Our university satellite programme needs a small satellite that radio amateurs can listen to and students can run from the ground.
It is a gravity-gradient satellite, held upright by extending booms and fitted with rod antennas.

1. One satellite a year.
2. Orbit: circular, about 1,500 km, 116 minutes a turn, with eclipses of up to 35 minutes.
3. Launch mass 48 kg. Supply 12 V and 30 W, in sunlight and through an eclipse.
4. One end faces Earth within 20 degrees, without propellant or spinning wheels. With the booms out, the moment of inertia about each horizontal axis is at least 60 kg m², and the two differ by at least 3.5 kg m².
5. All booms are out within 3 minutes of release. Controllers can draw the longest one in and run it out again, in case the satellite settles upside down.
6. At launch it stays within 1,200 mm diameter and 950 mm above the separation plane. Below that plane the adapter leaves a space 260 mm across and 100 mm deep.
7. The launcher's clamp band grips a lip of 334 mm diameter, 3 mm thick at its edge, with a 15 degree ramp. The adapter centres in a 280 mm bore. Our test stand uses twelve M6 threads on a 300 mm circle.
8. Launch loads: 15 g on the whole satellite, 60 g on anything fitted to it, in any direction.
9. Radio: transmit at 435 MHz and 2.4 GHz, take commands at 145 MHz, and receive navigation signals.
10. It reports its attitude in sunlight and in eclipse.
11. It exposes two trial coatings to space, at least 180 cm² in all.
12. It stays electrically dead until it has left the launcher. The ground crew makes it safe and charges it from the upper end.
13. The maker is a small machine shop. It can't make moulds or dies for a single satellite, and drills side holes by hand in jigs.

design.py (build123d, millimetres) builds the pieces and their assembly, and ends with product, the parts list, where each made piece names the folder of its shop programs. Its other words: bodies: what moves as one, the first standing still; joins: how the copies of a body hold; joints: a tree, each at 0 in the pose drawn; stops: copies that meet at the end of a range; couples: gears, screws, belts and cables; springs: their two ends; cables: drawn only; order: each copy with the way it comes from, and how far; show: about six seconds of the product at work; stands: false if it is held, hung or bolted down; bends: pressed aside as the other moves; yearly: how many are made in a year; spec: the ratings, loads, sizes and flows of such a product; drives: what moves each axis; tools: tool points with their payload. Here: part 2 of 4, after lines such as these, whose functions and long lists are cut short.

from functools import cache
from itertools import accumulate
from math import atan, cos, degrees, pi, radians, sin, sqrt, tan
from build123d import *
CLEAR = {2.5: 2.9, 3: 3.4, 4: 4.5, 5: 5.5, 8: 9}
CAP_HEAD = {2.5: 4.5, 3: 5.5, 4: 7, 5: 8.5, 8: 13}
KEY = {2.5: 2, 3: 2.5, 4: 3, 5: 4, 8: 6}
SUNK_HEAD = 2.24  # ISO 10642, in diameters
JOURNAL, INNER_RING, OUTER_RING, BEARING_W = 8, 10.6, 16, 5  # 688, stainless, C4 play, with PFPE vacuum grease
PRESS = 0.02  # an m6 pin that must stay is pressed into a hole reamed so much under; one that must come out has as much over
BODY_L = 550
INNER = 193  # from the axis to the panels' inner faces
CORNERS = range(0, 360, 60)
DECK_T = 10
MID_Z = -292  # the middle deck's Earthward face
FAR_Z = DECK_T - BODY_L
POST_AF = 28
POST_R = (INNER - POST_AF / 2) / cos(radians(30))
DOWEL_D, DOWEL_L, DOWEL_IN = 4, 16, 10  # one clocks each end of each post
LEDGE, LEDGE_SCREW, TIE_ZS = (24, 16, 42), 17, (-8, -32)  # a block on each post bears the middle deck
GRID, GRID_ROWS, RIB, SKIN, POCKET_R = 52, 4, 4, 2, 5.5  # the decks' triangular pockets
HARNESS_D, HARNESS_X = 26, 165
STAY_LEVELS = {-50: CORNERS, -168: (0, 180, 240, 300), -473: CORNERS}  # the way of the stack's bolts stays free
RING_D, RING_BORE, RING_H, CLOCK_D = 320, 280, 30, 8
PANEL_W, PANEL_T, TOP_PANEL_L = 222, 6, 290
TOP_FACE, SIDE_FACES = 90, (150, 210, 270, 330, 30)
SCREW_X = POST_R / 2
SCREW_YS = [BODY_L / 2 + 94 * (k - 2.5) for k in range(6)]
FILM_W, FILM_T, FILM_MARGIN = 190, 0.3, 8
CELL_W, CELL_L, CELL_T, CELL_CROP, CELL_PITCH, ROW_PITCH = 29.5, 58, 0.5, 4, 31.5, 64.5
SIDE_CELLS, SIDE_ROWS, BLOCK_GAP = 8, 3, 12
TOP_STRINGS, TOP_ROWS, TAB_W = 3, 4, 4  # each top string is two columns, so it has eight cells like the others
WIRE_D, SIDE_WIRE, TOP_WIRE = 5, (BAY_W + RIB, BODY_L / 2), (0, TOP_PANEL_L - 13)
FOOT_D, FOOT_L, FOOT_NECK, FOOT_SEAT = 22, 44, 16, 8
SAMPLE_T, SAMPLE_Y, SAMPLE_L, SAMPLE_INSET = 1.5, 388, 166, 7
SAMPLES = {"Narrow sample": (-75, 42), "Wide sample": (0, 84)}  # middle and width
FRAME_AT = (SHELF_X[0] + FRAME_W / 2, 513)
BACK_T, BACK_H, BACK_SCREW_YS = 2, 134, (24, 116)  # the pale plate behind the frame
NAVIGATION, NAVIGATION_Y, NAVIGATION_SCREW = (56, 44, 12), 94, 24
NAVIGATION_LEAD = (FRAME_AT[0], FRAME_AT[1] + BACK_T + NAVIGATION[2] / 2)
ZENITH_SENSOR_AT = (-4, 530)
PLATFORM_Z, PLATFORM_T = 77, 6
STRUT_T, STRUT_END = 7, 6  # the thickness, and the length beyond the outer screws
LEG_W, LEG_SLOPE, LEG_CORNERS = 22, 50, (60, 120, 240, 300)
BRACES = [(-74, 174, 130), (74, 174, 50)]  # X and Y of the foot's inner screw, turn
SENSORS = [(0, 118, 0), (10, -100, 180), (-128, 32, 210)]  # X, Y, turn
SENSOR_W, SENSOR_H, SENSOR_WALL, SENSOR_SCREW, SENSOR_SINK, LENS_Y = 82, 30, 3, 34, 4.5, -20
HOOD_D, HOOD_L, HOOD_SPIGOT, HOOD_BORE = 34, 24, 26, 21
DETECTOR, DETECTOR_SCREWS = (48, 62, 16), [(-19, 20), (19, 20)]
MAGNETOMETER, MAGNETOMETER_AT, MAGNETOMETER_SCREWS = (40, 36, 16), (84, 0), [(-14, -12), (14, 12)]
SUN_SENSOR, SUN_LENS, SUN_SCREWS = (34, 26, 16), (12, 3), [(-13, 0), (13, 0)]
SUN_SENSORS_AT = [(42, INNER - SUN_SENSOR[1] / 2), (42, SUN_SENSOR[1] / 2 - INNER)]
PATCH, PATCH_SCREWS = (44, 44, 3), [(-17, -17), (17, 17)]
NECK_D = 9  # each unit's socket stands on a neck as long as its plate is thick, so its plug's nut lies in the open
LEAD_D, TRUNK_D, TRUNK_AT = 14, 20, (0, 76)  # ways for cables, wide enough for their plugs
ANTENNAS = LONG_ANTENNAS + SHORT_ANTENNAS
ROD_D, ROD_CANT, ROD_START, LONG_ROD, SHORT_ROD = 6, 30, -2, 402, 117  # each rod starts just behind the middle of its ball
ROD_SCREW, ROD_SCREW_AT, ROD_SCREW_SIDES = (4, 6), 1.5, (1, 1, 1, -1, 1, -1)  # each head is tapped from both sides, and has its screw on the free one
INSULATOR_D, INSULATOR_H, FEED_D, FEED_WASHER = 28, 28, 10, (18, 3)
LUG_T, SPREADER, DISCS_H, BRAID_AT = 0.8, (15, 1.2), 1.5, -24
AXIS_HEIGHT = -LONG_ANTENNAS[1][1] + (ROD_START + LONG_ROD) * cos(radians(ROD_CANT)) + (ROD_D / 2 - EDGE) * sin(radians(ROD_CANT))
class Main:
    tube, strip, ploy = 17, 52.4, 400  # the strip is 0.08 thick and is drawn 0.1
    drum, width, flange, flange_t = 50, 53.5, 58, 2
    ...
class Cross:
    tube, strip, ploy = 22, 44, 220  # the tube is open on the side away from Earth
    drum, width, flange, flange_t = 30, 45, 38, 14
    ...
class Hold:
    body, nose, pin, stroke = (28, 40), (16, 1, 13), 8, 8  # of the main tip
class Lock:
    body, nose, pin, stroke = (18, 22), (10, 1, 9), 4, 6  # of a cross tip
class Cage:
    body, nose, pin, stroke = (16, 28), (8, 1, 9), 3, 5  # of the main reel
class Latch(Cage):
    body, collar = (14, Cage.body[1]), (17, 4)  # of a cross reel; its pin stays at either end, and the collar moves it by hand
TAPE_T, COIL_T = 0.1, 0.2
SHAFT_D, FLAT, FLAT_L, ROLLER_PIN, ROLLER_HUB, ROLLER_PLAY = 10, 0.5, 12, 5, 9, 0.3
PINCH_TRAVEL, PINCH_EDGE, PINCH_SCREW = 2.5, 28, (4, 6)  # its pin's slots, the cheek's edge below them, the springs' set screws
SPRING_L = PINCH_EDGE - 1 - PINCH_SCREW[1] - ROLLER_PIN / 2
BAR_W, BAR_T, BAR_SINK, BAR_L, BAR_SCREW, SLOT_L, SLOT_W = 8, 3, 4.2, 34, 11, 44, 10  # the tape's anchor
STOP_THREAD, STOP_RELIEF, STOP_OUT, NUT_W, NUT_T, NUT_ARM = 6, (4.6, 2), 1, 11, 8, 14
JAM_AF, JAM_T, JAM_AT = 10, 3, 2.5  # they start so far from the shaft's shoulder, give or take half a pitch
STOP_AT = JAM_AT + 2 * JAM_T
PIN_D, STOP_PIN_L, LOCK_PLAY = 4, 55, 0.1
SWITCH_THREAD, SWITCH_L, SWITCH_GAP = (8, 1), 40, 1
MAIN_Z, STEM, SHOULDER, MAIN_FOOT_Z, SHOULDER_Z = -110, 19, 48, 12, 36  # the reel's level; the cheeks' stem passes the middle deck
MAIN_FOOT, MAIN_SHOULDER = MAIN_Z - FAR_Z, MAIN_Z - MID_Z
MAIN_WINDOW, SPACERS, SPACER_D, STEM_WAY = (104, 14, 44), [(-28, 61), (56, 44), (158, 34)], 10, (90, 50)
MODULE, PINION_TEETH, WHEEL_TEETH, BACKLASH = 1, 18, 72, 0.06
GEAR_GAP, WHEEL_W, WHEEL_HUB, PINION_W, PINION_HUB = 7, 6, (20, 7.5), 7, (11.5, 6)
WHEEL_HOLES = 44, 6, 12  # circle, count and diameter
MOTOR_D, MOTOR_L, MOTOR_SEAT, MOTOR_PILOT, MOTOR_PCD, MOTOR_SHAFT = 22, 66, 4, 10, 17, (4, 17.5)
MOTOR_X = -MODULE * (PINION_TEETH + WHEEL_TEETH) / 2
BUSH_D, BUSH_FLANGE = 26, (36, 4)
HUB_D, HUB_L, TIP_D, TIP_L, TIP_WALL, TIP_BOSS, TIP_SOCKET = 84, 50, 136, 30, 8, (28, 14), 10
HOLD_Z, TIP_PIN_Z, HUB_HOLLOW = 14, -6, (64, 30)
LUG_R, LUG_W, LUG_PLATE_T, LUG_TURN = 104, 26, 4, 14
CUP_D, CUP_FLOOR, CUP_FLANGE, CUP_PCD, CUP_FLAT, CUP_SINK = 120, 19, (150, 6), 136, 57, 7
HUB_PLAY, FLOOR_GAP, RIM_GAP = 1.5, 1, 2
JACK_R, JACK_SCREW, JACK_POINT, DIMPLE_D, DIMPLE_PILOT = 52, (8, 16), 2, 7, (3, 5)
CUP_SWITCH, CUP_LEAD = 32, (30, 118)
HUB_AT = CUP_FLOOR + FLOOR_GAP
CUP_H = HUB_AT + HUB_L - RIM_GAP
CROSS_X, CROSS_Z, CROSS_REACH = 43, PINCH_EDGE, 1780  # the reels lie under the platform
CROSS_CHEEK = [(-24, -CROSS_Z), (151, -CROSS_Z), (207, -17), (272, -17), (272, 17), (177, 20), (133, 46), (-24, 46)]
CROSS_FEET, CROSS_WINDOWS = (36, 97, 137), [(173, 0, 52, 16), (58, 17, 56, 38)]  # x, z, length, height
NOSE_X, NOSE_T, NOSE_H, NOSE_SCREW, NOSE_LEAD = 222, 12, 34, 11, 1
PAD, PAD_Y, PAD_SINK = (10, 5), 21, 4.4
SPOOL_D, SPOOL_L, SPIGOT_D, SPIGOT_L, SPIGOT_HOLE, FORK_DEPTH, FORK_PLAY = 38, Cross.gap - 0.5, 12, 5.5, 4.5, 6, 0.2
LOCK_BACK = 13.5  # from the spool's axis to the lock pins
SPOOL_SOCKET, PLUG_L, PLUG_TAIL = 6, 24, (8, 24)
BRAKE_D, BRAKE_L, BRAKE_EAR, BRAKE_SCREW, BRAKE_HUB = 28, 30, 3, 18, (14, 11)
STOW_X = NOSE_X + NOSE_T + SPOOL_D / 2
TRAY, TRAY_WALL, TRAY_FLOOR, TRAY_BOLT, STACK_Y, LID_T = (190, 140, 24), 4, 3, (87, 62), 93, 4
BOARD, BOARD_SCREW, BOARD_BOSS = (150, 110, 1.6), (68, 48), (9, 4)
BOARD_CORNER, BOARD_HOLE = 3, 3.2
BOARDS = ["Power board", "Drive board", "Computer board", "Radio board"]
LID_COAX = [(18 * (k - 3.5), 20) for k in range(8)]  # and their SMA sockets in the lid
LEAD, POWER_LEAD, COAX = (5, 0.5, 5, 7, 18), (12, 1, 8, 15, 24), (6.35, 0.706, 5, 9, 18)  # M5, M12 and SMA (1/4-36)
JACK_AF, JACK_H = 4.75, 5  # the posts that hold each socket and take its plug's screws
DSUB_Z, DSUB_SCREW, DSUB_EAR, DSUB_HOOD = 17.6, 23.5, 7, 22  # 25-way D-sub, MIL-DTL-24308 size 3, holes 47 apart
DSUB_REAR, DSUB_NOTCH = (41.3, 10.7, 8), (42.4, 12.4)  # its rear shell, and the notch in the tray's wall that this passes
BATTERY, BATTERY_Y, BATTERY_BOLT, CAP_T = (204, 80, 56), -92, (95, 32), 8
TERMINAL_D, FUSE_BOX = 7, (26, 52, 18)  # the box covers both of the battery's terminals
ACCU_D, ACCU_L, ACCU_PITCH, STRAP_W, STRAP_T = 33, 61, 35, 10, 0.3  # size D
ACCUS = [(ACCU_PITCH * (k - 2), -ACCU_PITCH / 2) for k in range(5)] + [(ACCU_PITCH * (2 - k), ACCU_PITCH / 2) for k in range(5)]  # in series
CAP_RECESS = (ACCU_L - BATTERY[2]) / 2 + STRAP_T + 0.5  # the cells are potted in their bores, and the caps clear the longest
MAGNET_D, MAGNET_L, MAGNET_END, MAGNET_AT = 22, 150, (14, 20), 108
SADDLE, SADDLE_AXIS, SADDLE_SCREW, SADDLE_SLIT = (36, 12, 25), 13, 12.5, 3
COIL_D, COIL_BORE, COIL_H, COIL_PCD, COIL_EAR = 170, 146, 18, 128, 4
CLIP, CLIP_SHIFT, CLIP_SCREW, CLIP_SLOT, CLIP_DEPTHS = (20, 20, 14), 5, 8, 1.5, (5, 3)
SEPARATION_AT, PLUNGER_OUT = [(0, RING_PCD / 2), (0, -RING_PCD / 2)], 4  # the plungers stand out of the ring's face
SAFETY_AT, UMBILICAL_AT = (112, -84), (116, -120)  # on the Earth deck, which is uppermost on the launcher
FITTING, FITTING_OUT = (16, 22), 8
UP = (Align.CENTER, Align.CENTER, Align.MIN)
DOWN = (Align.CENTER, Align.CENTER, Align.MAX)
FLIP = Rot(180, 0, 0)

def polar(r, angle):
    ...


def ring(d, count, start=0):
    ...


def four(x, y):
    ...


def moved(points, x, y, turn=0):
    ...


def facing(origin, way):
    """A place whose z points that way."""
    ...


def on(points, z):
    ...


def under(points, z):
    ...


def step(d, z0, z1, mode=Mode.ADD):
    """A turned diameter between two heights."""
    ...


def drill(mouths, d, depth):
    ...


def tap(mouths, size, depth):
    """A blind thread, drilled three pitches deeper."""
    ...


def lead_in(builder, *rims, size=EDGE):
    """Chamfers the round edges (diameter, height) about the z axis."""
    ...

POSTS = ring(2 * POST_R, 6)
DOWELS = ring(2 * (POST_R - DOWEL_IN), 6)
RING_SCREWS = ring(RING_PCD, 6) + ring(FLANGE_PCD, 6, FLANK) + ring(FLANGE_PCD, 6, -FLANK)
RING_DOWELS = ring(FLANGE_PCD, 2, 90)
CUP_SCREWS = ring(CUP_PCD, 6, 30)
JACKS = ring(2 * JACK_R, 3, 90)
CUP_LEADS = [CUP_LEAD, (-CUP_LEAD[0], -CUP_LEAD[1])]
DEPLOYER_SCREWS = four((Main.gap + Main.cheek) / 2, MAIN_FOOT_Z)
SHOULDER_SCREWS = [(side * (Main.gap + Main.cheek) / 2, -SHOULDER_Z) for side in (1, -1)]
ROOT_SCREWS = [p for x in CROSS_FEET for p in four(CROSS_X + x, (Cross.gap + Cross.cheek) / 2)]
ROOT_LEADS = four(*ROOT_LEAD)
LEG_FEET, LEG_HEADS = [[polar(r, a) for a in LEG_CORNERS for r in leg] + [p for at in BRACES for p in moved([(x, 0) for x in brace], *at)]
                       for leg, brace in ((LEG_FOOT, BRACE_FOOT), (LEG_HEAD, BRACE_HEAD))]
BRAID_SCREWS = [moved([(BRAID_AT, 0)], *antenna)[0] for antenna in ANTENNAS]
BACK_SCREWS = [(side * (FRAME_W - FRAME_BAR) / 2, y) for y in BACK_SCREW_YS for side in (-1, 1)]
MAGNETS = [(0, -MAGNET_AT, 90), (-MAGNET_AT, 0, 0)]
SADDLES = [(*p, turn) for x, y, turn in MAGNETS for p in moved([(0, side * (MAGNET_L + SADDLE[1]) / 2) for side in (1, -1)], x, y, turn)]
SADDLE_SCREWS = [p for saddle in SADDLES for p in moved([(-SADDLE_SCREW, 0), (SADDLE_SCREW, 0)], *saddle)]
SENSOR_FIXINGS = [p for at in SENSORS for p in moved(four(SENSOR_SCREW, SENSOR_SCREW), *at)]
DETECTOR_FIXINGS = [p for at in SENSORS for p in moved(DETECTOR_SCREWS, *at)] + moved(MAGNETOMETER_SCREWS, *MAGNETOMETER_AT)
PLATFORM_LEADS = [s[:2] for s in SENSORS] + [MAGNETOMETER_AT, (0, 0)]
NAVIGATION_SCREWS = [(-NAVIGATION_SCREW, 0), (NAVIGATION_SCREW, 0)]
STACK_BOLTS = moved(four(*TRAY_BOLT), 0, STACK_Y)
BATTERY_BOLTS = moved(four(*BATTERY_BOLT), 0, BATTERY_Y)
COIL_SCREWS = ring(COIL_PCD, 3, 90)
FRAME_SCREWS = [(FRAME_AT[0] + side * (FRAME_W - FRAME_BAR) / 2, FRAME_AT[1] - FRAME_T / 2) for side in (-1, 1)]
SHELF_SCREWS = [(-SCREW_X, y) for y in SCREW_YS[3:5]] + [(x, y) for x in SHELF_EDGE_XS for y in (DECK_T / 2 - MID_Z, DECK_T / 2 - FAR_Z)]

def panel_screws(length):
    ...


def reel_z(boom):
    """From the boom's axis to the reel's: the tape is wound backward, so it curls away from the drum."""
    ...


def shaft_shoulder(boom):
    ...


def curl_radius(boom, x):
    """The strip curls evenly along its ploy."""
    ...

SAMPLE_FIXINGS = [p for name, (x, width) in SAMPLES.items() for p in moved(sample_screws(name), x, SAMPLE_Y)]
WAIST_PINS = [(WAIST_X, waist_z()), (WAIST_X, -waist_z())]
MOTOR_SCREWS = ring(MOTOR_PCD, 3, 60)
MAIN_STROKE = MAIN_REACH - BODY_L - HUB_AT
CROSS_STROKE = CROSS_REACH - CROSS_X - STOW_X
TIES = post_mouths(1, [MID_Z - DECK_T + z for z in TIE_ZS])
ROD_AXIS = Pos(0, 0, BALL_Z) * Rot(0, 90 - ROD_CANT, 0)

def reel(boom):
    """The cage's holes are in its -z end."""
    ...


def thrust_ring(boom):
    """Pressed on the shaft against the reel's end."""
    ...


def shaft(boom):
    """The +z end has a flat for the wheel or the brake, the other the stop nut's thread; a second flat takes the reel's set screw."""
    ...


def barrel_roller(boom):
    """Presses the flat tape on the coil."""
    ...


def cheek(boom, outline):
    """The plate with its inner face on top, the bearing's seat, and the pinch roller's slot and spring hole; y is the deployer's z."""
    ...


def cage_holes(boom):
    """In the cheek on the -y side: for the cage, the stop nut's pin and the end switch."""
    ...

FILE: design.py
def teeth(count):
    """An involute outline, 20 degrees, with a tooth on +x."""
    pitch, angle = MODULE * count / 2, radians(20)
    base, root, tip = pitch * cos(angle), pitch - 1.25 * MODULE, pitch + MODULE
    first = max(base, root)
    half = lambda r: degrees((pi / 2 - BACKLASH / MODULE) / count + tan(angle) - angle - sqrt(max(r * r / base / base - 1, 0)) + atan(sqrt(max(r * r / base / base - 1, 0))))
    radii, edges = (first, (first + tip) / 2, tip), []
    for k in range(count):
        middle, gap = 360 * k / count, 180 / count
        rise, fall = [polar(r, middle - half(r)) for r in radii], [polar(r, middle + half(r)) for r in radii[::-1]]
        feet = [polar(root, middle - half(first)), polar(root, middle + half(first)), polar(root, middle + 2 * gap - half(first))]
        edges += [Edge.make_three_point_arc(*rise), Edge.make_three_point_arc(rise[-1], polar(tip, middle), fall[0]), Edge.make_three_point_arc(*fall)]
        edges += [Edge.make_line(feet[0], rise[0]), Edge.make_line(fall[-1], feet[1])] if root < base else []
        edges += [Edge.make_three_point_arc(feet[1], polar(root, middle + gap), feet[2])]
    return Face(Wire(edges))


@cache
def make_wheel():
    top = WHEEL_W + WHEEL_HUB[1]
    with BuildPart() as part:
        extrude(teeth(WHEEL_TEETH), WHEEL_W, dir=(0, 0, 1))
        step(WHEEL_HUB[0], WHEEL_W, top)
        step(JOURNAL, 0, top, Mode.SUBTRACT)
        lead_in(part, (WHEEL_HUB[0], top), (JOURNAL, 0), (JOURNAL, top))
        drill(on(ring(*WHEEL_HOLES[:2]), WHEEL_W), WHEEL_HOLES[2], WHEEL_W)
        drill([facing((-WHEEL_HUB[0] / 2, 0, top - WHEEL_HUB[1] / 2), (-1, 0, 0))], 4, WHEEL_HUB[0] / 2)
    return part.part


@cache
def make_pinion():
    hub, length = PINION_HUB
    with BuildPart() as part:
        extrude(teeth(PINION_TEETH), PINION_W, dir=(0, 0, 1))
        step(hub, -length, 0)
        step(MOTOR_SHAFT[0], -length, PINION_W, Mode.SUBTRACT)
        lead_in(part, (hub, -length), (MOTOR_SHAFT[0], -length), size=0.3)
        drill([facing((hub / 2, 0, -length / 2), (1, 0, 0))], 3, hub / 2)
    return part.part


@cache
def make_guide_bush():
    body, bore, (flange, thick) = BUSH_D - 0.05, Main.tube + 0.3, BUSH_FLANGE
    with BuildPart() as part:
        step(body, -DECK_T, 0)
        step(flange, 0, thick)
        step(bore, -DECK_T, thick, Mode.SUBTRACT)
        lead_in(part, (bore, -DECK_T), (bore, thick), size=1.5)
        lead_in(part, (body, -DECK_T), (flange, thick))
    return part.part


CUP_HOLDS = [facing((side * CUP_FLAT, 0, HUB_AT + HOLD_Z), (side, 0, 0)) for side in (1, -1)]
FLAT_Z = HUB_AT + HOLD_Z - Hold.body[0] / 2 - 2


@cache
def make_tip_cup():
    """Holds the main tip for launch; the bush's flange centres it. Its axes are the tip's."""
    bore, recess = HUB_D + 2 * HUB_PLAY, BUSH_FLANGE[0] + 0.1
    with BuildPart() as part:
        step(CUP_FLANGE[0], 0, CUP_FLANGE[1])
        step(CUP_D, 0, CUP_H)
        step(bore, CUP_FLOOR, CUP_H, Mode.SUBTRACT)
        step(TIP_BOSS[0] + 2 * HUB_PLAY, 0, CUP_FLOOR, Mode.SUBTRACT)
        step(recess, 0, BUSH_FLANGE[1], Mode.SUBTRACT)
        lead_in(part, (bore, CUP_H), size=2)
        lead_in(part, (CUP_D, CUP_H), (CUP_FLANGE[0], 0), CUP_FLANGE, (recess, 0))
        with Locations(*[(side * (CUP_FLAT + 5), 0, FLAT_Z) for side in (1, -1)]):
            Box(10, CUP_D, CUP_H, align=UP, mode=Mode.SUBTRACT)
        drill(on(CUP_SCREWS, CUP_FLANGE[1]), CLEAR[5], CUP_FLANGE[1])
        drill(on(moved(DEPLOYER_SCREWS, 0, 0, 90), CUP_FLOOR), CLEAR[4], CUP_FLOOR)
        drill(on(moved(DEPLOYER_SCREWS, 0, 0, 90), CUP_FLOOR), 8, CUP_SINK)
        drill(on([(-CUP_SWITCH, 0)], CUP_FLOOR), SWITCH_THREAD[0], CUP_FLOOR)
        drill(CUP_HOLDS, Hold.nose[0], CUP_D / 4)
        drill(on(JACKS, CUP_H), *DIMPLE_PILOT)
        with Locations(*on(JACKS, CUP_H)):
            Cone(0, DIMPLE_D / 2, DIMPLE_D / 2, align=DOWN, mode=Mode.SUBTRACT)
    return part.part


LUG_SCREWS = ring(TIP_D - TIP_WALL, 4, LUG_TURN)


@cache
def make_main_tip():
    back, (boss, boss_l), socket = HUB_L + TIP_L, TIP_BOSS, Main.tube + 0.1
    with BuildPart() as part:
        step(boss, -boss_l, 0)
        step(HUB_D, 0, HUB_L)
        step(TIP_D, HUB_L, back)
        step(socket, -boss_l, TIP_SOCKET, Mode.SUBTRACT)
        step(TIP_D - 2 * TIP_WALL, HUB_L + TIP_WALL, back, Mode.SUBTRACT)
        step(HUB_HOLLOW[0], HUB_HOLLOW[1], back, Mode.SUBTRACT)
        lead_in(part, (HUB_D, 0), (TIP_D, HUB_L), size=2)
        lead_in(part, (boss, -boss_l), (socket, -boss_l), (TIP_D, back))
        drill([facing((boss / 2, 0, TIP_PIN_Z), (1, 0, 0))], PIN_D - PRESS, boss)
        drill([facing((side * HUB_D / 2, 0, HOLD_Z), (side, 0, 0)) for side in (1, -1)], Hold.pin + LOCK_PLAY, Hold.stroke)
        drill(on(JACKS, HUB_L + TIP_WALL), JACK_SCREW[0], TIP_WALL)
        tap(on(LUG_SCREWS, back), 4, 7.5)
    return part.part


@cache
def make_lug_plate():
    with BuildPart() as part:
        with BuildSketch():
            Circle(TIP_D / 2)
            for turn in (0, 90):
                SlotOverall(2 * LUG_R, LUG_W, rotation=LUG_TURN + turn)
            with Locations(*LUG_SCREWS):
                Circle(CLEAR[4] / 2, mode=Mode.SUBTRACT)
            with Locations(*ring(2 * LUG_R - LUG_W, 4, LUG_TURN), *JACKS):  # those over the jack screws take the key, and vent the tip
                Circle(4, mode=Mode.SUBTRACT)
        extrude(amount=LUG_PLATE_T)
    return part.part


def plug(boom, z0, z1, pin_z, tail=None):
    """Fills the tape's end, where the pin goes through."""
    d = boom.tube - 2 * TAPE_T - 0.1
    with BuildPart() as part:
        step(d, z0, z1)
        lead_in(part, (d, z0), size=1)
        if tail:
            step(tail[0] - 0.1, z1, z1 + tail[1])
            lead_in(part, (tail[0] - 0.1, z1 + tail[1]), size=1)
        drill([facing((d / 2, 0, pin_z), (1, 0, 0))], PIN_D + 0.1, d)
    return part.part


@cache
def make_main_plug():
    return plug(Main, -TIP_BOSS[1], TIP_SOCKET, TIP_PIN_Z)


# ======================================================================== cross booms
NOSE_SCREWS = [(NOSE_X + NOSE_T / 2, side * NOSE_SCREW) for side in (1, -1)]
BRAKE_SCREWS = [(side * BRAKE_SCREW, reel_z(Cross)) for side in (1, -1)]


@cache
def cross_cheek():
    top = Cross.cheek
    with BuildPart() as part:
        add(cheek(Cross, CROSS_CHEEK))
        with BuildSketch():
            for x, z, length, height in CROSS_WINDOWS:
                with Locations((x, z)):
                    SlotOverall(length, height)
        extrude(amount=top, mode=Mode.SUBTRACT)
        with BuildSketch(Plane.XY.offset(top)):  # the fork, in which the stowed tip's spigot lies
            with Locations((STOW_X + SPOOL_D / 2, 0)):
                SlotCenterToCenter(SPOOL_D + 1, SPIGOT_D + FORK_PLAY)
        extrude(amount=-FORK_DEPTH, mode=Mode.SUBTRACT)
        drill(on(NOSE_SCREWS, top), CLEAR[4], top)
        drill(on([(STOW_X - LOCK_BACK, 0)], top), Lock.nose[0], top)
        tap([facing((x, -CROSS_Z, top / 2), (0, -1, 0)) for x in CROSS_FEET], 4, 9.5)
    return part.part


@cache
def make_plain_cheek():
    with BuildPart() as part:
        add(cross_cheek())
        cage_holes(Cross)
        mirror(about=Plane.XZ, mode=Mode.REPLACE)
    return part.part


@cache
def make_brake_cheek():
    with BuildPart() as part:
        add(cross_cheek())
        drill(on(BRAKE_SCREWS, Cross.cheek), 3, Cross.cheek)
    return part.part


@cache
def make_nose():
    """Guides the tube on its PTFE coat, and stops the stowed tip."""
    with BuildPart() as part:
        Box(NOSE_H, Cross.gap, NOSE_T, align=UP)
        step(Cross.tube + 0.3, 0, NOSE_T, Mode.SUBTRACT)
        lead_in(part, (Cross.tube + 0.3, 0), (Cross.tube + 0.3, NOSE_T), size=NOSE_LEAD)
        drill(on([(0, PAD_Y), (0, -PAD_Y)], NOSE_T), PAD[0] + 1, PAD_SINK)
        tap([facing((x, side * Cross.gap / 2, NOSE_T / 2), (0, side, 0)) for x in (-NOSE_SCREW, NOSE_SCREW) for side in (1, -1)], 4, 7.5)
    return part.part


@cache
def make_cross_reel():
    return reel(Cross)


@cache
def make_cross_shaft():
    return shaft(Cross)


@cache
def make_cross_thrust_ring():
    return thrust_ring(Cross)


@cache
def make_cross_roller():
    return barrel_roller(Cross)


@cache
def make_cross_tip():
    """A spool across the boom, which comes in from -x; a lock pin enters each end face."""
    end, mouth = SPOOL_L / 2 + SPIGOT_L, [facing((-SPOOL_D / 2, 0, 0), (-1, 0, 0))]
    with BuildPart() as part:
        step(SPOOL_D, -SPOOL_L / 2, SPOOL_L / 2)
        step(SPIGOT_D, -end, end)
        lead_in(part, (SPOOL_D, SPOOL_L / 2), (SPOOL_D, -SPOOL_L / 2), size=2)
        lead_in(part, (SPIGOT_D, end), (SPIGOT_D, -end))
        drill(on([(0, 0)], end) + under([(0, 0)], -end), SPIGOT_HOLE, SPIGOT_L)
        drill(on([(-LOCK_BACK, 0)], SPOOL_L / 2) + under([(-LOCK_BACK, 0)], -SPOOL_L / 2), Lock.pin + LOCK_PLAY, Lock.stroke)
        drill(mouth, Cross.tube + 0.1, SPOOL_D / 2 + SPOOL_SOCKET)
        drill(mouth, PLUG_TAIL[0], SPOOL_D)
        drill([facing((0, SPOOL_D / 2, 0), (0, 1, 0))], PIN_D - PRESS, SPOOL_D)
    return part.part


@cache
def make_cross_plug():
    return plug(Cross, SPOOL_SOCKET - PLUG_L, SPOOL_SOCKET, 0, PLUG_TAIL)


# ======================================================================== electronics, battery, magnets
DSUB_PLACES = [Rot(0, 0, turn) * Location(Plane((TRAY[0] / 2, 0, DSUB_Z), (0, 1, 0), (1, 0, 0))) for turn in (0, 180)]


@cache
def make_tray():
    length, width, height = TRAY
    with BuildPart() as part:
        with BuildSketch():
            RectangleRounded(length, width, 6)
        extrude(amount=height)
        with BuildSketch(Plane.XY.offset(TRAY_FLOOR)) as room:
            Rectangle(length - 2 * TRAY_WALL, width - 2 * TRAY_WALL)
            chamfer(room.vertices(), 18)
            fillet(room.vertices(), POCKET_R)
        extrude(amount=height, mode=Mode.SUBTRACT)
        with Locations(*on(four(*BOARD_SCREW), TRAY_FLOOR)):
            Cylinder(BOARD_BOSS[0] / 2, BOARD_BOSS[1], align=UP)
        with Locations((0, 0, height)):
            Box(length, *DSUB_NOTCH, align=DOWN, mode=Mode.SUBTRACT)
        drill(on(four(*TRAY_BOLT), height), CLEAR[5], height)
        drill(on(four(*BOARD_SCREW), height), 3, height)
        drill([place * Pos(x, 0) for place in DSUB_PLACES for x in (-DSUB_SCREW, DSUB_SCREW)], 3, TRAY_WALL)
    return part.part


@cache
def make_stack_lid():
    with BuildPart() as part:
        with BuildSketch():
            RectangleRounded(*TRAY[:2], 6)
            with Locations(*four(*TRAY_BOLT)):
                Circle(CLEAR[5] / 2, mode=Mode.SUBTRACT)
            with Locations(*LID_COAX):
                Circle(COAX[0] / 2, mode=Mode.SUBTRACT)
        extrude(amount=LID_T)
    return part.part


@cache
def make_board():
    """All four boards have this outline."""
    with BuildPart() as part:
        with BuildSketch():
            RectangleRounded(*BOARD[:2], BOARD_CORNER)
            with Locations(*four(*BOARD_SCREW)):
                Circle(BOARD_HOLE / 2, mode=Mode.SUBTRACT)
        extrude(amount=BOARD[2])
    return part.part


@cache
def make_battery_block():
    with BuildPart() as part:
        with BuildSketch():
            RectangleRounded(*BATTERY[:2], 4)
        extrude(amount=BATTERY[2])
        drill(on(ACCUS, BATTERY[2]), ACCU_D + 0.4, BATTERY[2])
        drill(on(four(*BATTERY_BOLT), BATTERY[2]), 6, BATTERY[2])
    return part.part


@cache
def make_battery_cap():
    with BuildPart() as part:
        with BuildSketch():
            RectangleRounded(*BATTERY[:2], 4)
        extrude(amount=CAP_T)
        with BuildSketch(Plane.XY.offset(CAP_T)):
            RectangleRounded(5 * ACCU_PITCH, 2 * ACCU_PITCH, 12)
        extrude(amount=-CAP_RECESS, mode=Mode.SUBTRACT)
        drill(on(four(*BATTERY_BOLT), CAP_T), CLEAR[5], CAP_T)
        drill(on([ACCUS[0], ACCUS[-1]], CAP_T), TERMINAL_D, CAP_T)
    return part.part


@cache
def make_strap():
    with BuildPart() as part:
        with BuildSketch():
            SlotCenterToCenter(ACCU_PITCH, STRAP_W)
        extrude(amount=STRAP_T)
    return part.part


@cache
def make_saddle():
    """A slit clamp: the screw across the slit, tightened last, draws it shut on the magnet's end."""
    with BuildPart() as part:
        with BuildSketch(Plane.XZ):
            Rectangle(SADDLE[0], SADDLE[2], align=(Align.CENTER, Align.MIN))
            with Locations((0, SADDLE_AXIS)):
                Circle(MAGNET_END[0] / 2, mode=Mode.SUBTRACT)
                Rectangle(SADDLE[0] / 2, SADDLE_SLIT, align=(Align.MIN, Align.CENTER), mode=Mode.SUBTRACT)
        extrude(amount=SADDLE[1] / 2, both=True)
        drill(on([(-SADDLE_SCREW, 0), (SADDLE_SCREW, 0)], SADDLE[2]), CLEAR[4], SADDLE[2])
    return part.part


@cache
def make_rod_clip():
    """Two damping rods cross over its origin, each bonded in its slot with soft silicone, which lets the deck grow and shrink under it."""
    with BuildPart() as part:
        with Locations((CLIP_SHIFT, CLIP_SHIFT)):
            Box(*CLIP, align=UP)
        with Locations((0, 0, CLIP[2])):
            Box(2 * CLIP[0], CLIP_SLOT, CLIP_DEPTHS[0], align=DOWN, mode=Mode.SUBTRACT)
            Box(CLIP_SLOT, 2 * CLIP[1], CLIP_DEPTHS[1], align=DOWN, mode=Mode.SUBTRACT)
        drill(on([(CLIP_SCREW, CLIP_SCREW)], CLIP[2]), CLEAR[4], CLIP[2])
    return part.part


# ======================================================================== bought parts
def socket(size, z, depth):
    with BuildSketch(Plane.XY.offset(z)) as hexagon:
        RegularPolygon(size / 2, 6, major_radius=False)
    extrude(hexagon.sketch, -depth, mode=Mode.SUBTRACT)


@cache
def cap_screw(size, length):
    with BuildPart() as part:
        step(size, -length, 0)
        step(CAP_HEAD[size], 0, size)
        socket(KEY[size], size, 0.55 * size)
    return part.part


@cache
def button_screw(size, length):
    head, height = 1.9 * size, 0.55 * size
    with BuildPart() as part:
        with BuildSketch(Plane.XZ):
            with BuildLine():
                rim = Polyline((0.4 * size, height), (0, height), (0, -length), (size / 2, -length), (size / 2, 0), (head / 2, 0), (head / 2, 0.15 * height))
                RadiusArc(rim @ 1, rim @ 0, -1.1 * size)
            make_face()
        revolve(axis=Axis.Z)
        socket(KEY[size] - 0.5, height, 0.6 * height)
    return part.part


@cache
def sunk_screw(size, length):
    with BuildPart() as part:
        step(size, -length, 0)
        Cone(size / 2, size * SUNK_HEAD / 2, size * (SUNK_HEAD - 1) / 2, align=DOWN)
        socket(round(0.6 * size), 0, 0.35 * size)
    return part.part


@cache
def set_screw(size, length, point=None):
    """point: the diameter at the tip of a 90 degree cone."""
    with BuildPart() as part:
        step(size, -length, 0)
        lead_in(part, (size, -length), size=(size - point) / 2 if point else 0.12 * size)
        socket(size / 2, 0, size / 2)
    return part.part


@cache
def pin(d, length):
    with BuildPart() as part:
        step(d, 0, length)
        lead_in(part, (d, 0), (d, length), size=d / 10)
    return part.part


@cache
def tube(bore, d, length):
    with BuildPart() as part:
        step(d, 0, length)
        step(bore, 0, length, Mode.SUBTRACT)
    return part.part


def inner_ring():
    return tube(JOURNAL, INNER_RING, BEARING_W)


def outer_ring():
    return tube(INNER_RING + 0.1, OUTER_RING, BEARING_W)


def stub(lead, place):
    """A unit's threaded socket, standing on that place."""
    with Locations(place):
        Cylinder(lead[0] / 2, lead[2], align=UP)


@cache
def lead_plug(lead):
    """Screwed home on a socket that stands on z = 0."""
    size, pitch, depth, d, length = lead
    with BuildPart() as part:
        step(d, 0.5, length)
        lead_in(part, (d, length), size=d / 6)
        step(size, 0, depth, Mode.SUBTRACT)
    return part.part


@cache
def coax_socket():
    with BuildPart() as part:
        step(COAX[3], 0, 2)
        step(COAX[0], -LID_T - 2, 0)
        stub(COAX, Pos(0, 0, 2))
    return part.part


@cache
def thin_nut(size, flats, height):
    with BuildPart() as part:
        with BuildSketch():
            RegularPolygon(flats / 2, 6, major_radius=False)
            Circle(size / 2, mode=Mode.SUBTRACT)
        extrude(amount=height)
    return part.part


MOTOR_LEAD = Pos(0, 0, -MOTOR_L) * FLIP
ROD_LEAD = Pos(0, 0, -MAGNET_L / 2 - MAGNET_END[1]) * FLIP
COIL_LEAD = Pos((COIL_D + COIL_BORE) / 4, 0, COIL_H)
BOX_LEAD = facing((-FUSE_BOX[0] / 2, 0, FUSE_BOX[2] / 2), (-1, 0, 0))
SWITCH_LEAD = Pos(0, 0, SWITCH_L)
PLATFORM_NECK, SUN_NECK = Pos(0, 0, -PLATFORM_T) * FLIP, Pos(0, 0, -DECK_T) * FLIP
NAVIGATION_SOCKET = facing((0, -NAVIGATION[1] / 2, NAVIGATION[2] / 2), (0, -1, 0))


@cache
def gearmotor_case():
    """Planetary head, motor and encoder under the mounting face."""
    with BuildPart() as part:
        step(MOTOR_D, -32, 0)
        step(MOTOR_D - 1, 8 - MOTOR_L, 0)
        step(MOTOR_D - 4, -MOTOR_L, 0)
        step(MOTOR_PILOT - 0.04, 0, 2)
        step(MOTOR_SHAFT[0] + 0.05, -12, 2, Mode.SUBTRACT)
        step(MOTOR_PILOT + 0.1, -12, -8, Mode.SUBTRACT)
        drill(on(MOTOR_SCREWS, 0), 2.5, 5.5)
        stub(LEAD, MOTOR_LEAD)
    return part.part


@cache
def gearmotor_output():
    d, length = MOTOR_SHAFT
    with BuildPart() as part:
        step(d - 0.02, -10, length)
        step(MOTOR_PILOT, -11.95, -8.05)
        with Locations((d / 2 - FLAT, 0, 4)):
            Box(d, d, length, align=(Align.MIN, Align.CENTER, Align.MIN), mode=Mode.SUBTRACT)
    return part.part


@cache
def puller_case(kind):
    (d, length), (nose, pitch, reach) = kind.body, kind.nose
    with BuildPart() as part:
        step(d, 0, length)
        lead_in(part, (d, length), size=1)
        step(nose, -reach, 0)
        stub(LEAD, Pos(0, 0, length))
        step(kind.pin + 0.05, -reach, 4, Mode.SUBTRACT)
        step(2 * kind.pin + 0.1, 4, 8 + kind.stroke, Mode.SUBTRACT)
        if kind is Latch:
            with Locations((0, 0, 4)):
                Box(d, kind.pin + 0.1, 4 + kind.stroke, align=UP, mode=Mode.SUBTRACT)
    return part.part


@cache
def puller_pin(kind):
    """Drawn back."""
    with BuildPart() as part:
        step(kind.pin, -kind.nose[2], 8 + kind.stroke)
        step(2 * kind.pin, 4 + kind.stroke, 8 + kind.stroke)
        lead_in(part, (kind.pin, -kind.nose[2]))
        if kind is Latch:
            with Locations((0, 0, 4 + kind.stroke)):
                add(tube(kind.body[0] + 0.1, *kind.collar))
                Box(kind.body[0] + 1, kind.pin, kind.collar[1], align=UP)
    return part.part


@cache
def brake_case():
    """Step-up gears, copper disc and magnets lie behind the hub."""
    with BuildPart() as part:
        with BuildSketch():
            SlotCenterToCenter(2 * BRAKE_SCREW, 10)
        extrude(amount=BRAKE_EAR)
        step(BRAKE_D, 0, BRAKE_L)
        step(BRAKE_HUB[0] + 0.2, 1.5, BRAKE_HUB[1] + 1.7, Mode.SUBTRACT)
        step(JOURNAL + 1, 0, 2, Mode.SUBTRACT)
        drill(on([(x, 0) for x, z in BRAKE_SCREWS], BRAKE_EAR), CLEAR[3], BRAKE_EAR)
    return part.part


@cache
def brake_rotor():
    with BuildPart() as part:
        with BuildSketch(Plane.XY.offset(1.6)):
            Circle(BRAKE_HUB[0] / 2)
            Circle(JOURNAL / 2, mode=Mode.SUBTRACT)
            with Locations((FLAT - 0.02 - JOURNAL / 2, 0)):
                Rectangle(2, JOURNAL, align=(Align.MAX, Align.CENTER))
        extrude(amount=BRAKE_HUB[1])
    return part.part


@cache
def proximity_switch():
    """It looks along -z from z = 0."""
    with BuildPart() as part:
        step(SWITCH_THREAD[0], 0, SWITCH_L)
        stub(LEAD, SWITCH_LEAD)
    return part.part


@cache
def barrel_fitting(plunger):
    """An M12 x 1 barrel through a deck: with a plunger that the launcher presses, or a socket for the ground crew."""
    end = -DECK_T - (RING_H - 2 if plunger else FITTING_OUT)
    with BuildPart() as part:
        step(FITTING[0], 0, FITTING[1])
        step(POWER_LEAD[0], end, 0)
        stub(POWER_LEAD, Pos(0, 0, FITTING[1]))
        if plunger:
            step(6, -DECK_T - RING_H - PLUNGER_OUT, 0)
        else:
            step(9, end, end + 8, Mode.SUBTRACT)
    return part.part


@cache
def fuse_box():
    with BuildPart() as part:
        with BuildSketch():
            RectangleRounded(*FUSE_BOX[:2], 2)
        extrude(amount=FUSE_BOX[2])
        stub(POWER_LEAD, BOX_LEAD)
    return part.part


def cased(size, screws, place, lead=LEAD, lens=None):
    """A unit in a box with through holes, and a socket at that place; lens: its place, diameter and length."""
    with BuildPart() as part:
        with BuildSketch():
            RectangleRounded(*size[:2], 2)
        extrude(amount=size[2])
        if lens:
            with Locations(lens[0]):
                step(lens[1], 0, lens[2])
        drill(on(screws, size[2]), CLEAR[3], size[2])
        if place.position.Z < 0:
            step(NECK_D, place.position.Z, 0)
        stub(lead, place)
    return part.part


@cache
def detector():
    return cased(DETECTOR, DETECTOR_SCREWS, PLATFORM_NECK, lens=(Pos(0, LENS_Y), HOOD_BORE - 1, SENSOR_H + 14))


@cache
def sun_sensor():
    """It looks along +y."""
    return cased(SUN_SENSOR, SUN_SCREWS, SUN_NECK, lens=(facing((0, SUN_SENSOR[1] / 2, SUN_SENSOR[2] / 2), (0, 1, 0)), *SUN_LENS))


@cache
def magnetometer():
    return cased(MAGNETOMETER, MAGNETOMETER_SCREWS, PLATFORM_NECK)


@cache
def patch():
    return cased(PATCH, PATCH_SCREWS, PLATFORM_NECK, COAX)


@cache
def navigation_patch():
    return cased(NAVIGATION, NAVIGATION_SCREWS, NAVIGATION_SOCKET, COAX)


@cache
def ring_lug(bore, d, reach):
    with BuildPart() as part:
        with BuildSketch():
            Circle(d / 2)
            Rectangle(reach, 4, align=(Align.MAX, Align.CENTER))
            Circle(bore / 2, mode=Mode.SUBTRACT)
        extrude(amount=LUG_T)
    return part.part


@cache
def grommet(d, bore, wall=DECK_T):
    with BuildPart() as part:
        step(d - 0.05, -wall, 0)
        step(d + 4, 0, 1.5)
        step(bore, -wall, 1.5, Mode.SUBTRACT)
    return part.part


@cache
def panel_socket():
    with BuildPart() as part:
        Box(12, 9, 8, align=UP)
    return part.part


def dsub_shell(play=0):
    """The D, which keys the plug."""
    return [(x + play * (1 if x > 0 else -1), y + play * (1 if y > 0 else -1)) for x, y in ((19.5, 4), (-19.5, 4), (-18, -4), (18, -4))]


@cache
def dsub_socket():
    with BuildPart() as part:
        Box(53, 12.5, 1, align=UP)
        Box(*DSUB_REAR, align=DOWN)
        with BuildSketch():
            Polygon(*dsub_shell(), align=None)
        extrude(amount=6)
        drill(on([(-DSUB_SCREW, 0), (DSUB_SCREW, 0)], 1), CLEAR[3], 1)
    return part.part

@cache
def dsub_plug():
    with BuildPart() as part:
        Box(54, 14, DSUB_EAR, align=UP)
        with BuildSketch(Plane.XZ):
            Polygon((20, 0), (20, DSUB_EAR + 6), (13, DSUB_EAR + DSUB_HOOD), (-13, DSUB_EAR + DSUB_HOOD), (-20, DSUB_EAR + 6), (-20, 0), align=None)
        extrude(amount=7, both=True)
        with BuildSketch():
            Polygon(*dsub_shell(0.05), align=None)
        extrude(amount=5.2, mode=Mode.SUBTRACT)
        drill(on([(-DSUB_SCREW, 0), (DSUB_SCREW, 0)], DSUB_EAR), CLEAR[3], DSUB_EAR)
        drill(under([(-DSUB_SCREW, 0), (DSUB_SCREW, 0)], 0), 6, JACK_H)
    return part.part


@cache
def jack_post():
    with BuildPart() as part:
        with BuildSketch():
            RegularPolygon(JACK_AF / 2, 6, major_radius=False)
        extrude(amount=JACK_H)
        step(3, -JACK_H, 0)
        step(3, 0.4, JACK_H, Mode.SUBTRACT)
    return part.part


@cache
def accumulator():
    with BuildPart() as part:
        step(ACCU_D, 0, ACCU_L - 1.5)
        step(9.5, 0, ACCU_L)
    return part.part


@cache
def foil_heater():
    with BuildPart() as part:
        Box(150, 40, 0.4, align=UP)
        with Locations((-62, 0)):
            step(16, 0, 7)
    return part.part


@cache
def thermistor():
    with BuildPart() as part:
        Box(10, 6, 3, align=UP)
    return part.part


@cache
def magnet_rod():
    with BuildPart() as part:
        step(MAGNET_D, -MAGNET_L / 2, MAGNET_L / 2)
        step(MAGNET_END[0] - 0.05, -MAGNET_L / 2 - MAGNET_END[1], MAGNET_L / 2 + MAGNET_END[1])
        stub(LEAD, ROD_LEAD)
    return part.part


@cache
def magnet_coil():
    with BuildPart() as part:
        with BuildSketch():
            with PolarLocations((COIL_PCD + COIL_BORE) / 4, 3, 90):
                SlotCenterToCenter((COIL_BORE - COIL_PCD) / 2, 14)
        extrude(amount=COIL_EAR)
        add(tube(COIL_BORE, COIL_D, COIL_H))
        drill(on(COIL_SCREWS, COIL_EAR), CLEAR[4], COIL_EAR)
        stub(LEAD, COIL_LEAD)
    return part.part


# ======================================================================== where each copy lies, in the satellite's frame
SATELLITE = Pos(0, 0, AXIS_HEIGHT) * Rot(90, 0, 0)
MAIN = Location(Plane((0, 0, MAIN_Z), (0, 0, -1), (0, -1, 0)))
ROOTS = [Rot(0, 0, turn) * Pos(CROSS_X, 0, CROSS_Z) for turn in (0, 180)]
DEPLOYERS = [(MAIN, Main), *[(root, Cross) for root in ROOTS]]
OUTWARD = Rot(0, 90, 0)
MAIN_OUT, CROSS_OUT = MAIN_FOOT + DECK_T + HUB_AT + MAIN_STROKE, STOW_X + CROSS_STROKE
TIP = MAIN * Pos(MAIN_OUT, 0, 0) * OUTWARD
CUP = MAIN * Pos(MAIN_FOOT + DECK_T, 0, 0) * OUTWARD
POST_PLACES = [Rot(0, 0, a) * Pos(POST_R, 0) for a in CORNERS]
LEDGES = [post * Rot(0, 0, 30) * Pos(-POST_AF / 2, 0, MID_Z - DECK_T) for post in POST_PLACES]
STAYS = [(a, z) for z, corners in STAY_LEVELS.items() for a in corners]
FAR_END = Pos(0, 0, -BODY_L) * FLIP
FACES = [Location(Plane((*polar(INNER, a), 0), (*polar(1, a - 90), 0), (*polar(1, a), 0))) for a in (*SIDE_FACES, TOP_FACE)]
SIDES, TOP = FACES[:-1], FACES[-1]
FEET = [(SIDES[2], (side * SCREW_X, SCREW_YS[-1])) for side in (1, -1)]
TRAYS = [Pos(0, STACK_Y, MID_Z + k * TRAY[2]) for k in range(len(BOARDS))]
LID = TRAYS[-1] * Pos(0, 0, TRAY[2])
BOARD_Z = TRAY_FLOOR + BOARD_BOSS[1]
PACK = Pos(0, BATTERY_Y, MID_Z)
BOX = PACK * Pos(ACCUS[0][0], 0, BATTERY[2] + 2 * CAP_T)
ACCU_Z = CAP_T - (ACCU_L - BATTERY[2]) / 2
DAMPER_PLANES = [Pos(0, 0, FAR_Z), Pos(0, 0, MID_Z - DECK_T) * Rot(0, 0, 45) * FLIP]
MASTS = [Pos(x, y) * Rot(0, 0, bearing) for x, y, bearing in ANTENNAS]
DECK_TOP = PLATFORM_Z + PLATFORM_T
HEADS = [Pos(x, y, DECK_TOP) * Rot(0, 0, turn) for x, y, turn in SENSORS]
MAGNET_COIL = Pos(0, 0, MID_Z - DECK_T) * FLIP * Rot(0, 0, 180)
MAGNET_RODS = [Pos(x, y, -DECK_T - SADDLE_AXIS) * Rot(0, 0, turn) * Rot(90, 0, 0) for x, y, turn in MAGNETS]
BAY_FRAME = TOP * Pos(*FRAME_AT, PANEL_T) * Rot(90, 0, 0)
PATCHES = [Pos(0, 0, DECK_TOP), BAY_FRAME * Pos(0, NAVIGATION_Y, -BACK_T) * Rot(0, 180, 0)]
SUN_SENSORS = [Pos(x, y) * Rot(0, 0, 180 * (y < 0)) for x, y in SUN_SENSORS_AT] + [TOP * Pos(*ZENITH_SENSOR_AT, PANEL_T)]
FITTINGS = on(SEPARATION_AT, FAR_Z) + under([SAFETY_AT, UMBILICAL_AT], -DECK_T)
FEED_ZS = list(accumulate((FEED_WASHER[1], LUG_T, SPREADER[1], DISCS_H), initial=DECK_T))


def axle(x, z, side=1, out=0):
    """Along a deployer's y, pointing to that side, and so far out from the middle."""
    return Pos(x, side * out, z) * Rot(-90 * side, 0, 0)


def outside(boom):
    return boom.gap / 2 + boom.cheek


def each(frames, spots):
    return [frame * spot for frame in frames for spot in spots]


RUN_OUT = Rot(0, 0, -90)  # each reel stops with its anchor bar facing the deployer's open side
REELS = [frame * axle(0, reel_z(boom)) * RUN_OUT for frame, boom in DEPLOYERS]
NUTS = [frame * axle(0, reel_z(boom), 1, -shaft_shoulder(boom) - STOP_AT - NUT_T) for frame, boom in DEPLOYERS]
JAM_NUTS = [place * Pos(0, 0, -shaft_shoulder(boom) - JAM_AT - k * JAM_T) * FLIP for place, (frame, boom) in zip(REELS, DEPLOYERS) for k in (0, 1)]
ANCHORS = [place * Location(Plane((boom.drum / 2 - BAR_SINK + COIL_T, 0, 0), (0, 0, 1), (1, 0, 0))) for place, (frame, boom) in zip(REELS, DEPLOYERS)]
BEARINGS = [frame * axle(0, reel_z(boom), side, boom.gap / 2) for frame, boom in DEPLOYERS for side in (-1, 1)]
THRUSTS = [frame * axle(0, reel_z(boom), side, boom.width / 2 + boom.flange_t) for frame, boom in DEPLOYERS for side in (-1, 1)]
SPRINGS = [frame * Pos(0, side * (boom.gap + boom.cheek) / 2, -ROLLER_PIN / 2 - SPRING_L) for frame, boom in DEPLOYERS for side in (-1, 1)]
MOTOR = MAIN * axle(MOTOR_X, reel_z(Main), 1, Main.gap / 2 + MOTOR_SEAT)
OUTPUT = MOTOR * Rot(0, 0, 5.5 * 360 / PINION_TEETH)
PINION = OUTPUT * Pos(0, 0, Main.cheek - MOTOR_SEAT + GEAR_GAP - (PINION_W - WHEEL_W) / 2)
WHEEL = REELS[0] * Pos(0, 0, outside(Main) + GEAR_GAP)
BRAKES = each(ROOTS, [axle(0, reel_z(Cross), 1, outside(Cross))])
NOSES = each(ROOTS, [Pos(NOSE_X, 0) * OUTWARD])
HOLDS = each([CUP], CUP_HOLDS)
LOCKS = each(ROOTS, [axle(STOW_X - LOCK_BACK, 0, side, outside(Cross)) for side in (1, -1)])
CAGES = [frame * axle(0, reel_z(boom) - boom.cage_r, -1, outside(boom)) for frame, boom in DEPLOYERS]
SWITCHES = [frame * axle(*boom.switch, -1, curl_radius(boom, boom.switch[0]) + SWITCH_GAP) for frame, boom in DEPLOYERS]
SWITCHES += [CUP * Pos(-CUP_SWITCH, 0, HUB_AT - SWITCH_GAP) * FLIP]
LEADS = {
    "motor": [MOTOR * MOTOR_LEAD],
    "holds": each(HOLDS, [Pos(0, 0, Hold.body[1])]),
    "locks": each(LOCKS, [Pos(0, 0, Lock.body[1])]),
    "cages": each(CAGES, [Pos(0, 0, Cage.body[1])]),
    "switches": each(SWITCHES, [SWITCH_LEAD]),
    "platform": each(on(PLATFORM_LEADS[:-1], DECK_TOP), [PLATFORM_NECK]),
    "sun": each(SUN_SENSORS, [SUN_NECK]),
    "magnets": each(MAGNET_RODS, [ROD_LEAD]) + [MAGNET_COIL * COIL_LEAD],
}

places = {
    "Earth deck": [Pos()],
    "Middle deck": [Pos(0, 0, MID_Z)],
    "Far deck": [Pos(0, 0, FAR_Z)],
    "Post": POST_PLACES,
    "Dowel": under(DOWELS, FAR_Z + DOWEL_L - 9) + on(DOWELS, -1 - DOWEL_L) + on(RING_DOWELS, FAR_Z - 1 - DOWEL_L),
    "Post screw": under(POSTS, -BODY_L),
    "Deck screw": on(POSTS, 0),
    "Ledge": LEDGES,
    "Tie screw": each(POST_PLACES, TIES),
    "Ledge screw": each(LEDGES, under([(-LEDGE_SCREW, 0)], -LEDGE[2])),
    "Harness stay": [Rot(0, 0, a) * Pos(0, 0, z) for a, z in STAYS],
    "Launcher ring": [FAR_END],
    "Ring screw": on(RING_SCREWS, FAR_Z),
    "Separation switch": FITTINGS[:2],
    "Safety socket": FITTINGS[2:3],
    "Umbilical socket": FITTINGS[3:],
    "Lead grommet": on(CUP_LEADS, FAR_Z) + under(ROOT_LEADS, -DECK_T),
    "Trunk grommet": under([TRUNK_AT], -DECK_T),
    "Harness grommet": on([(HARNESS_X, 0), (-HARNESS_X, 0)], MID_Z),
    "Shelf grommet": each([TOP], under([NAVIGATION_LEAD], 0)),
    "Lead plug": [place for some in LEADS.values() for place in some],
    "Power plug": each(FITTINGS, [Pos(0, 0, FITTING[1])]) + [BOX * BOX_LEAD],
    "Coax plug": each([LID], on(LID_COAX, LID_T + 2)) + [PATCHES[0] * PLATFORM_NECK, PATCHES[1] * NAVIGATION_SOCKET],

    "Side panel": SIDES,
    "Top panel": [TOP],
    "Side film": each(SIDES, [Pos(0, 0, PANEL_T)]),
    "Top film": [TOP * Pos(0, 0, PANEL_T)],
    "Side string": each(SIDES, [Pos(ROW_PITCH * (row - (SIDE_ROWS - 1) / 2), (BODY_L + end * (SIDE_CELLS * CELL_PITCH + BLOCK_GAP)) / 2, PANEL_T + FILM_T) * Rot(0, 0, 90) for row in range(SIDE_ROWS) for end in (-1, 1)]),
    "Top string": [TOP * Pos(2 * CELL_PITCH * (k - (TOP_STRINGS - 1) / 2), TOP_PANEL_L / 2, PANEL_T + FILM_T) for k in range(TOP_STRINGS)],
    "Panel socket": each(SIDES, under([SIDE_WIRE], 0)) + each([TOP], under([TOP_WIRE], 0)),
    "Panel sleeve": each(SIDES, on([SIDE_WIRE], 0)) + each([TOP], on([TOP_WIRE], 0)),
    "Panel screw": [face * Pos(*p, PANEL_T) for face in SIDES for p in panel_screws(BODY_L) if not any(face is f and p == q for f, q in FEET)] + each([TOP], on(panel_screws(TOP_PANEL_L) + SHELF_SCREWS, PANEL_T)),
    "Jig foot": [face * Pos(*p, PANEL_T) for face, p in FEET],
    "Foot screw": [face * Pos(*p, PANEL_T + FOOT_SEAT) for face, p in FEET],
    "Shelf": [TOP],
    **{name: [TOP * Pos(x, SAMPLE_Y, PANEL_T)] for name, (x, width) in SAMPLES.items()},
    "Sample screw": each([TOP], on(SAMPLE_FIXINGS, PANEL_T + SAMPLE_T)),
    "Bay frame": [BAY_FRAME],
    "Frame back": [BAY_FRAME * Pos(0, 0, -BACK_T)],
    "Back screw": each([BAY_FRAME], under(BACK_SCREWS, -BACK_T)),
    "Frame screw": each([TOP], under(FRAME_SCREWS, 0)),

    "Platform": [Pos(0, 0, PLATFORM_Z)],
    "Leg": [Rot(0, 0, a) for a in LEG_CORNERS],
    "Brace": [Pos(x, y) * Rot(0, 0, turn) for x, y, turn in BRACES],
    "Leg head screw": on(LEG_HEADS, DECK_TOP),
    "Leg foot screw": on(LEG_FEET, STRUT_T),
    "Sensor housing": HEADS,
    "Hood": each(HEADS, [Pos(0, LENS_Y, SENSOR_H)]),
    "Infrared detector": HEADS,
    "Housing screw": on(SENSOR_FIXINGS, DECK_TOP + SENSOR_H - SENSOR_SINK),
    "Magnetometer": on([MAGNETOMETER_AT], DECK_TOP),
    "Sun sensor": SUN_SENSORS,
    "Instrument screw": on(DETECTOR_FIXINGS, DECK_TOP + DETECTOR[2]),
    "Sun sensor screw": each(SUN_SENSORS, on(SUN_SCREWS, SUN_SENSOR[2])),
    "S-band patch": PATCHES[:1],
    "Navigation patch": PATCHES[1:],
    "Patch screw": each(PATCHES[:1], on(PATCH_SCREWS, PATCH[2])),
    "Navigation screw": each(PATCHES[1:], on(NAVIGATION_SCREWS, NAVIGATION[2])),
    "Insulator": MASTS,
    "Antenna head": each(MASTS, [Pos(0, 0, INSULATOR_H)]),
    "Braid lug": each(MASTS, [Pos(BRAID_AT, 0, -DECK_T) * FLIP * Rot(0, 0, 135)]),
    "Braid screw": under(BRAID_SCREWS, -DECK_T - LUG_T),
    **{name: each(MASTS, under([(0, 0)], -z)) for name, z in zip(("Feed washer", "Feed lug", "Spreader", "Disc springs", "Feed screw"), FEED_ZS)},
    "Rod screw": [mast * Pos(0, 0, INSULATOR_H) * ROD_AXIS * facing((0, side * (ROD_D / 2 + ROD_SCREW[1]), ROD_SCREW_AT), (0, side, 0)) for mast, side in zip(MASTS, ROD_SCREW_SIDES)],
    "Long rod": each(MASTS[:2], [Pos(0, 0, INSULATOR_H) * ROD_AXIS * Pos(0, 0, ROD_START)]),
    "Short rod": each(MASTS[2:], [Pos(0, 0, INSULATOR_H) * ROD_AXIS * Pos(0, 0, ROD_START)]),

    "Motor cheek": [MAIN * axle(0, 0, -1, -outside(Main))],
    "Cage cheek": [MAIN * axle(0, 0, 1, -outside(Main))],
    "Spacer": [MAIN * axle(*p, 1, -Main.gap / 2) for p in SPACERS],
    "Spacer screw": [MAIN * axle(*p, side, outside(Main)) for side in (-1, 1) for p in SPACERS],
    "Deployer screw": under(DEPLOYER_SCREWS, -BODY_L - CUP_FLOOR + CUP_SINK),
    "Shoulder screw": under(SHOULDER_SCREWS, MID_Z - DECK_T),
    "Main inner ring": BEARINGS[:2],
    "Main outer ring": BEARINGS[:2],
    "Main thrust ring": THRUSTS[:2],
    "Main shaft": REELS[:1],
    "Main reel": REELS[:1],
    "Main reel screw": [REELS[0] * facing((FLAT - SHAFT_D / 2 - Main.grub, 0, 0), (-1, 0, 0))],
    "Anchor bar": ANCHORS,
    "Anchor screw": each(ANCHORS, on([(-BAR_SCREW, 0), (BAR_SCREW, 0)], BAR_T)),
    "Jam nut": JAM_NUTS,
    "Stop nut": NUTS,
    "Stop pin": [frame * axle(-NUT_ARM, reel_z(boom), -1, boom.gap / 2) for frame, boom in DEPLOYERS],
    "Cage solenoid": CAGES[:1],
    "Cage pin": CAGES[:1],
    "Pinch spring": SPRINGS,
    "Pinch screw": each(SPRINGS, under([(0, 0)], -PINCH_SCREW[1])),
    "Main roller": [MAIN * axle(0, 0)],
    "Waisted roller": [MAIN * axle(*p) for p in WAIST_PINS],
    "Main roller pin": [MAIN * axle(*p, 1, -Main.pin / 2) for p in [(0, 0), *WAIST_PINS]],
    "Gearmotor": [MOTOR],
    "Gearmotor shaft": [OUTPUT],
    "Motor screw": each([MOTOR], on(MOTOR_SCREWS, Main.cheek - MOTOR_SEAT)),
    "Pinion": [PINION],
    "Pinion screw": [PINION * facing((MOTOR_SHAFT[0] / 2 - FLAT + 4, 0, -PINION_HUB[1] / 2), (1, 0, 0))],
    "Wheel": [WHEEL],
    "Wheel screw": [WHEEL * facing((FLAT - JOURNAL / 2 - 6, 0, WHEEL_W + WHEEL_HUB[1] / 2), (-1, 0, 0))],
    "Guide bush": [FAR_END],
    "Tip cup": [CUP],
    "Cup screw": each([CUP], on(CUP_SCREWS, CUP_FLANGE[1])),
    "Main puller": HOLDS,
    "Main lock pin": HOLDS,
    "Main coil": REELS[:1],
    "Main tape": [MAIN * OUTWARD],
    "Main plug": [TIP],
    "Main tip": [TIP],
    "Main tip pin": [TIP * facing((-TIP_BOSS[0] / 2, 0, TIP_PIN_Z), (1, 0, 0))],
    "Jack screw": each([TIP], on(JACKS, HUB_L - RIM_GAP - (DIMPLE_D - JACK_POINT) / 2 + JACK_SCREW[1])),
    "Lug plate": [TIP * Pos(0, 0, HUB_L + TIP_L)],
    "Lug screw": each([TIP], on(LUG_SCREWS, HUB_L + TIP_L + LUG_PLATE_T)),

    "Plain cheek": each(ROOTS, [axle(0, 0, 1, -outside(Cross))]),
    "Brake cheek": each(ROOTS, [axle(0, 0, -1, -outside(Cross))]),
    "Nose": NOSES,
    "Nose pad": each(NOSES, on([(0, PAD_Y), (0, -PAD_Y)], NOSE_T - PAD_SINK)),
    "Nose screw": each(ROOTS, [axle(*p, side, outside(Cross)) for side in (-1, 1) for p in NOSE_SCREWS]),
    "Root screw": under(ROOT_SCREWS, -DECK_T),
    "Cross inner ring": BEARINGS[2:],
    "Cross outer ring": BEARINGS[2:],
    "Cross thrust ring": THRUSTS[2:],
    "Cross shaft": REELS[1:],
    "Cross reel": REELS[1:],
    "Cross reel screw": each(REELS[1:], [facing((FLAT - SHAFT_D / 2 - Cross.grub, 0, 0), (-1, 0, 0))]),
    "Cross roller": each(ROOTS, [axle(0, 0)]),
    "Cross roller pin": each(ROOTS, [axle(0, 0, 1, -Cross.pin / 2)]),
    "Brake": BRAKES,
    "Brake rotor": each(BRAKES, [RUN_OUT]),
    "Brake screw": each(BRAKES, on([(x, 0) for x, z in BRAKE_SCREWS], BRAKE_EAR)),
    "Cross coil": REELS[1:],
    "Cross tape": each(ROOTS, [OUTWARD]),
    "Cross plug": each(ROOTS, [Pos(CROSS_OUT, 0) * OUTWARD]),
    "Cross tip": each(ROOTS, [axle(CROSS_OUT, 0)]),
    "Cross tip pin": each(ROOTS, [Pos(CROSS_OUT, 0, 1.5 - SPOOL_D / 2)]),
    "Pin puller": LOCKS,
    "Lock pin": LOCKS,
    "Cage puller": CAGES[1:],
    "Latch pin": CAGES[1:],
    "Proximity switch": SWITCHES,
    "Switch nut": [frame * axle(*boom.switch, -1, outside(boom)) for frame, boom in DEPLOYERS] + on([(0, -CUP_SWITCH)], FAR_Z),

    "Tray": TRAYS,
    **{name: [tray * Pos(0, 0, BOARD_Z)] for name, tray in zip(BOARDS, TRAYS)},
    "Board screw": each(TRAYS, on(four(*BOARD_SCREW), BOARD_Z + BOARD[2])),
    "Tray socket": each(TRAYS, DSUB_PLACES),
    "Jack post": each(each(TRAYS, DSUB_PLACES), on([(-DSUB_SCREW, 0), (DSUB_SCREW, 0)], 1)),
    "Harness plug": each(each(TRAYS, DSUB_PLACES), [Pos(0, 0, 1)]),
    "Plug screw": each(each(TRAYS, DSUB_PLACES), on([(-DSUB_SCREW, 0), (DSUB_SCREW, 0)], 1 + DSUB_EAR)),
    "Stack lid": [LID],
    "Coax socket": each([LID], on(LID_COAX, LID_T)),
    "Stack bolt": on(STACK_BOLTS, MID_Z + len(TRAYS) * TRAY[2] + LID_T),
    "Battery block": [PACK * Pos(0, 0, CAP_T)],
    "Battery cap": [PACK, PACK * Pos(0, 0, BATTERY[2] + 2 * CAP_T) * FLIP],
    "Battery cell": [PACK * (Pos(*p, ACCU_Z + ACCU_L) * FLIP if k % 2 else Pos(*p, ACCU_Z)) for k, p in enumerate(ACCUS)],
    "Strap": [PACK * Pos((a[0] + b[0]) / 2, (a[1] + b[1]) / 2, ACCU_Z + k % 2 * ACCU_L) * Rot(0, 0, 90 * (a[0] == b[0])) * Rot(180 * (1 - k % 2), 0, 0) for k, (a, b) in enumerate(zip(ACCUS, ACCUS[1:]))],
    "Battery heater": [PACK * Pos(0, -BATTERY[1] / 2, CAP_T + BATTERY[2] / 2) * Rot(90, 0, 0)],
    "Battery thermistor": [PACK * Pos(-BATTERY[0] / 2, 0, CAP_T + BATTERY[2] / 2) * Rot(0, -90, 0)],
    "Battery bolt": on(BATTERY_BOLTS, MID_Z + BATTERY[2] + 2 * CAP_T),
    "Fuse box": [BOX],
    "Magnet rod": MAGNET_RODS,
    "Saddle": [Pos(x, y, -DECK_T) * Rot(0, 0, turn) * FLIP for x, y, turn in SADDLES],
    "Saddle screw": under(SADDLE_SCREWS, -DECK_T - SADDLE[2]),
    "Magnet coil": [MAGNET_COIL],
    "Coil screw": each([MAGNET_COIL], on(COIL_SCREWS, COIL_EAR)),
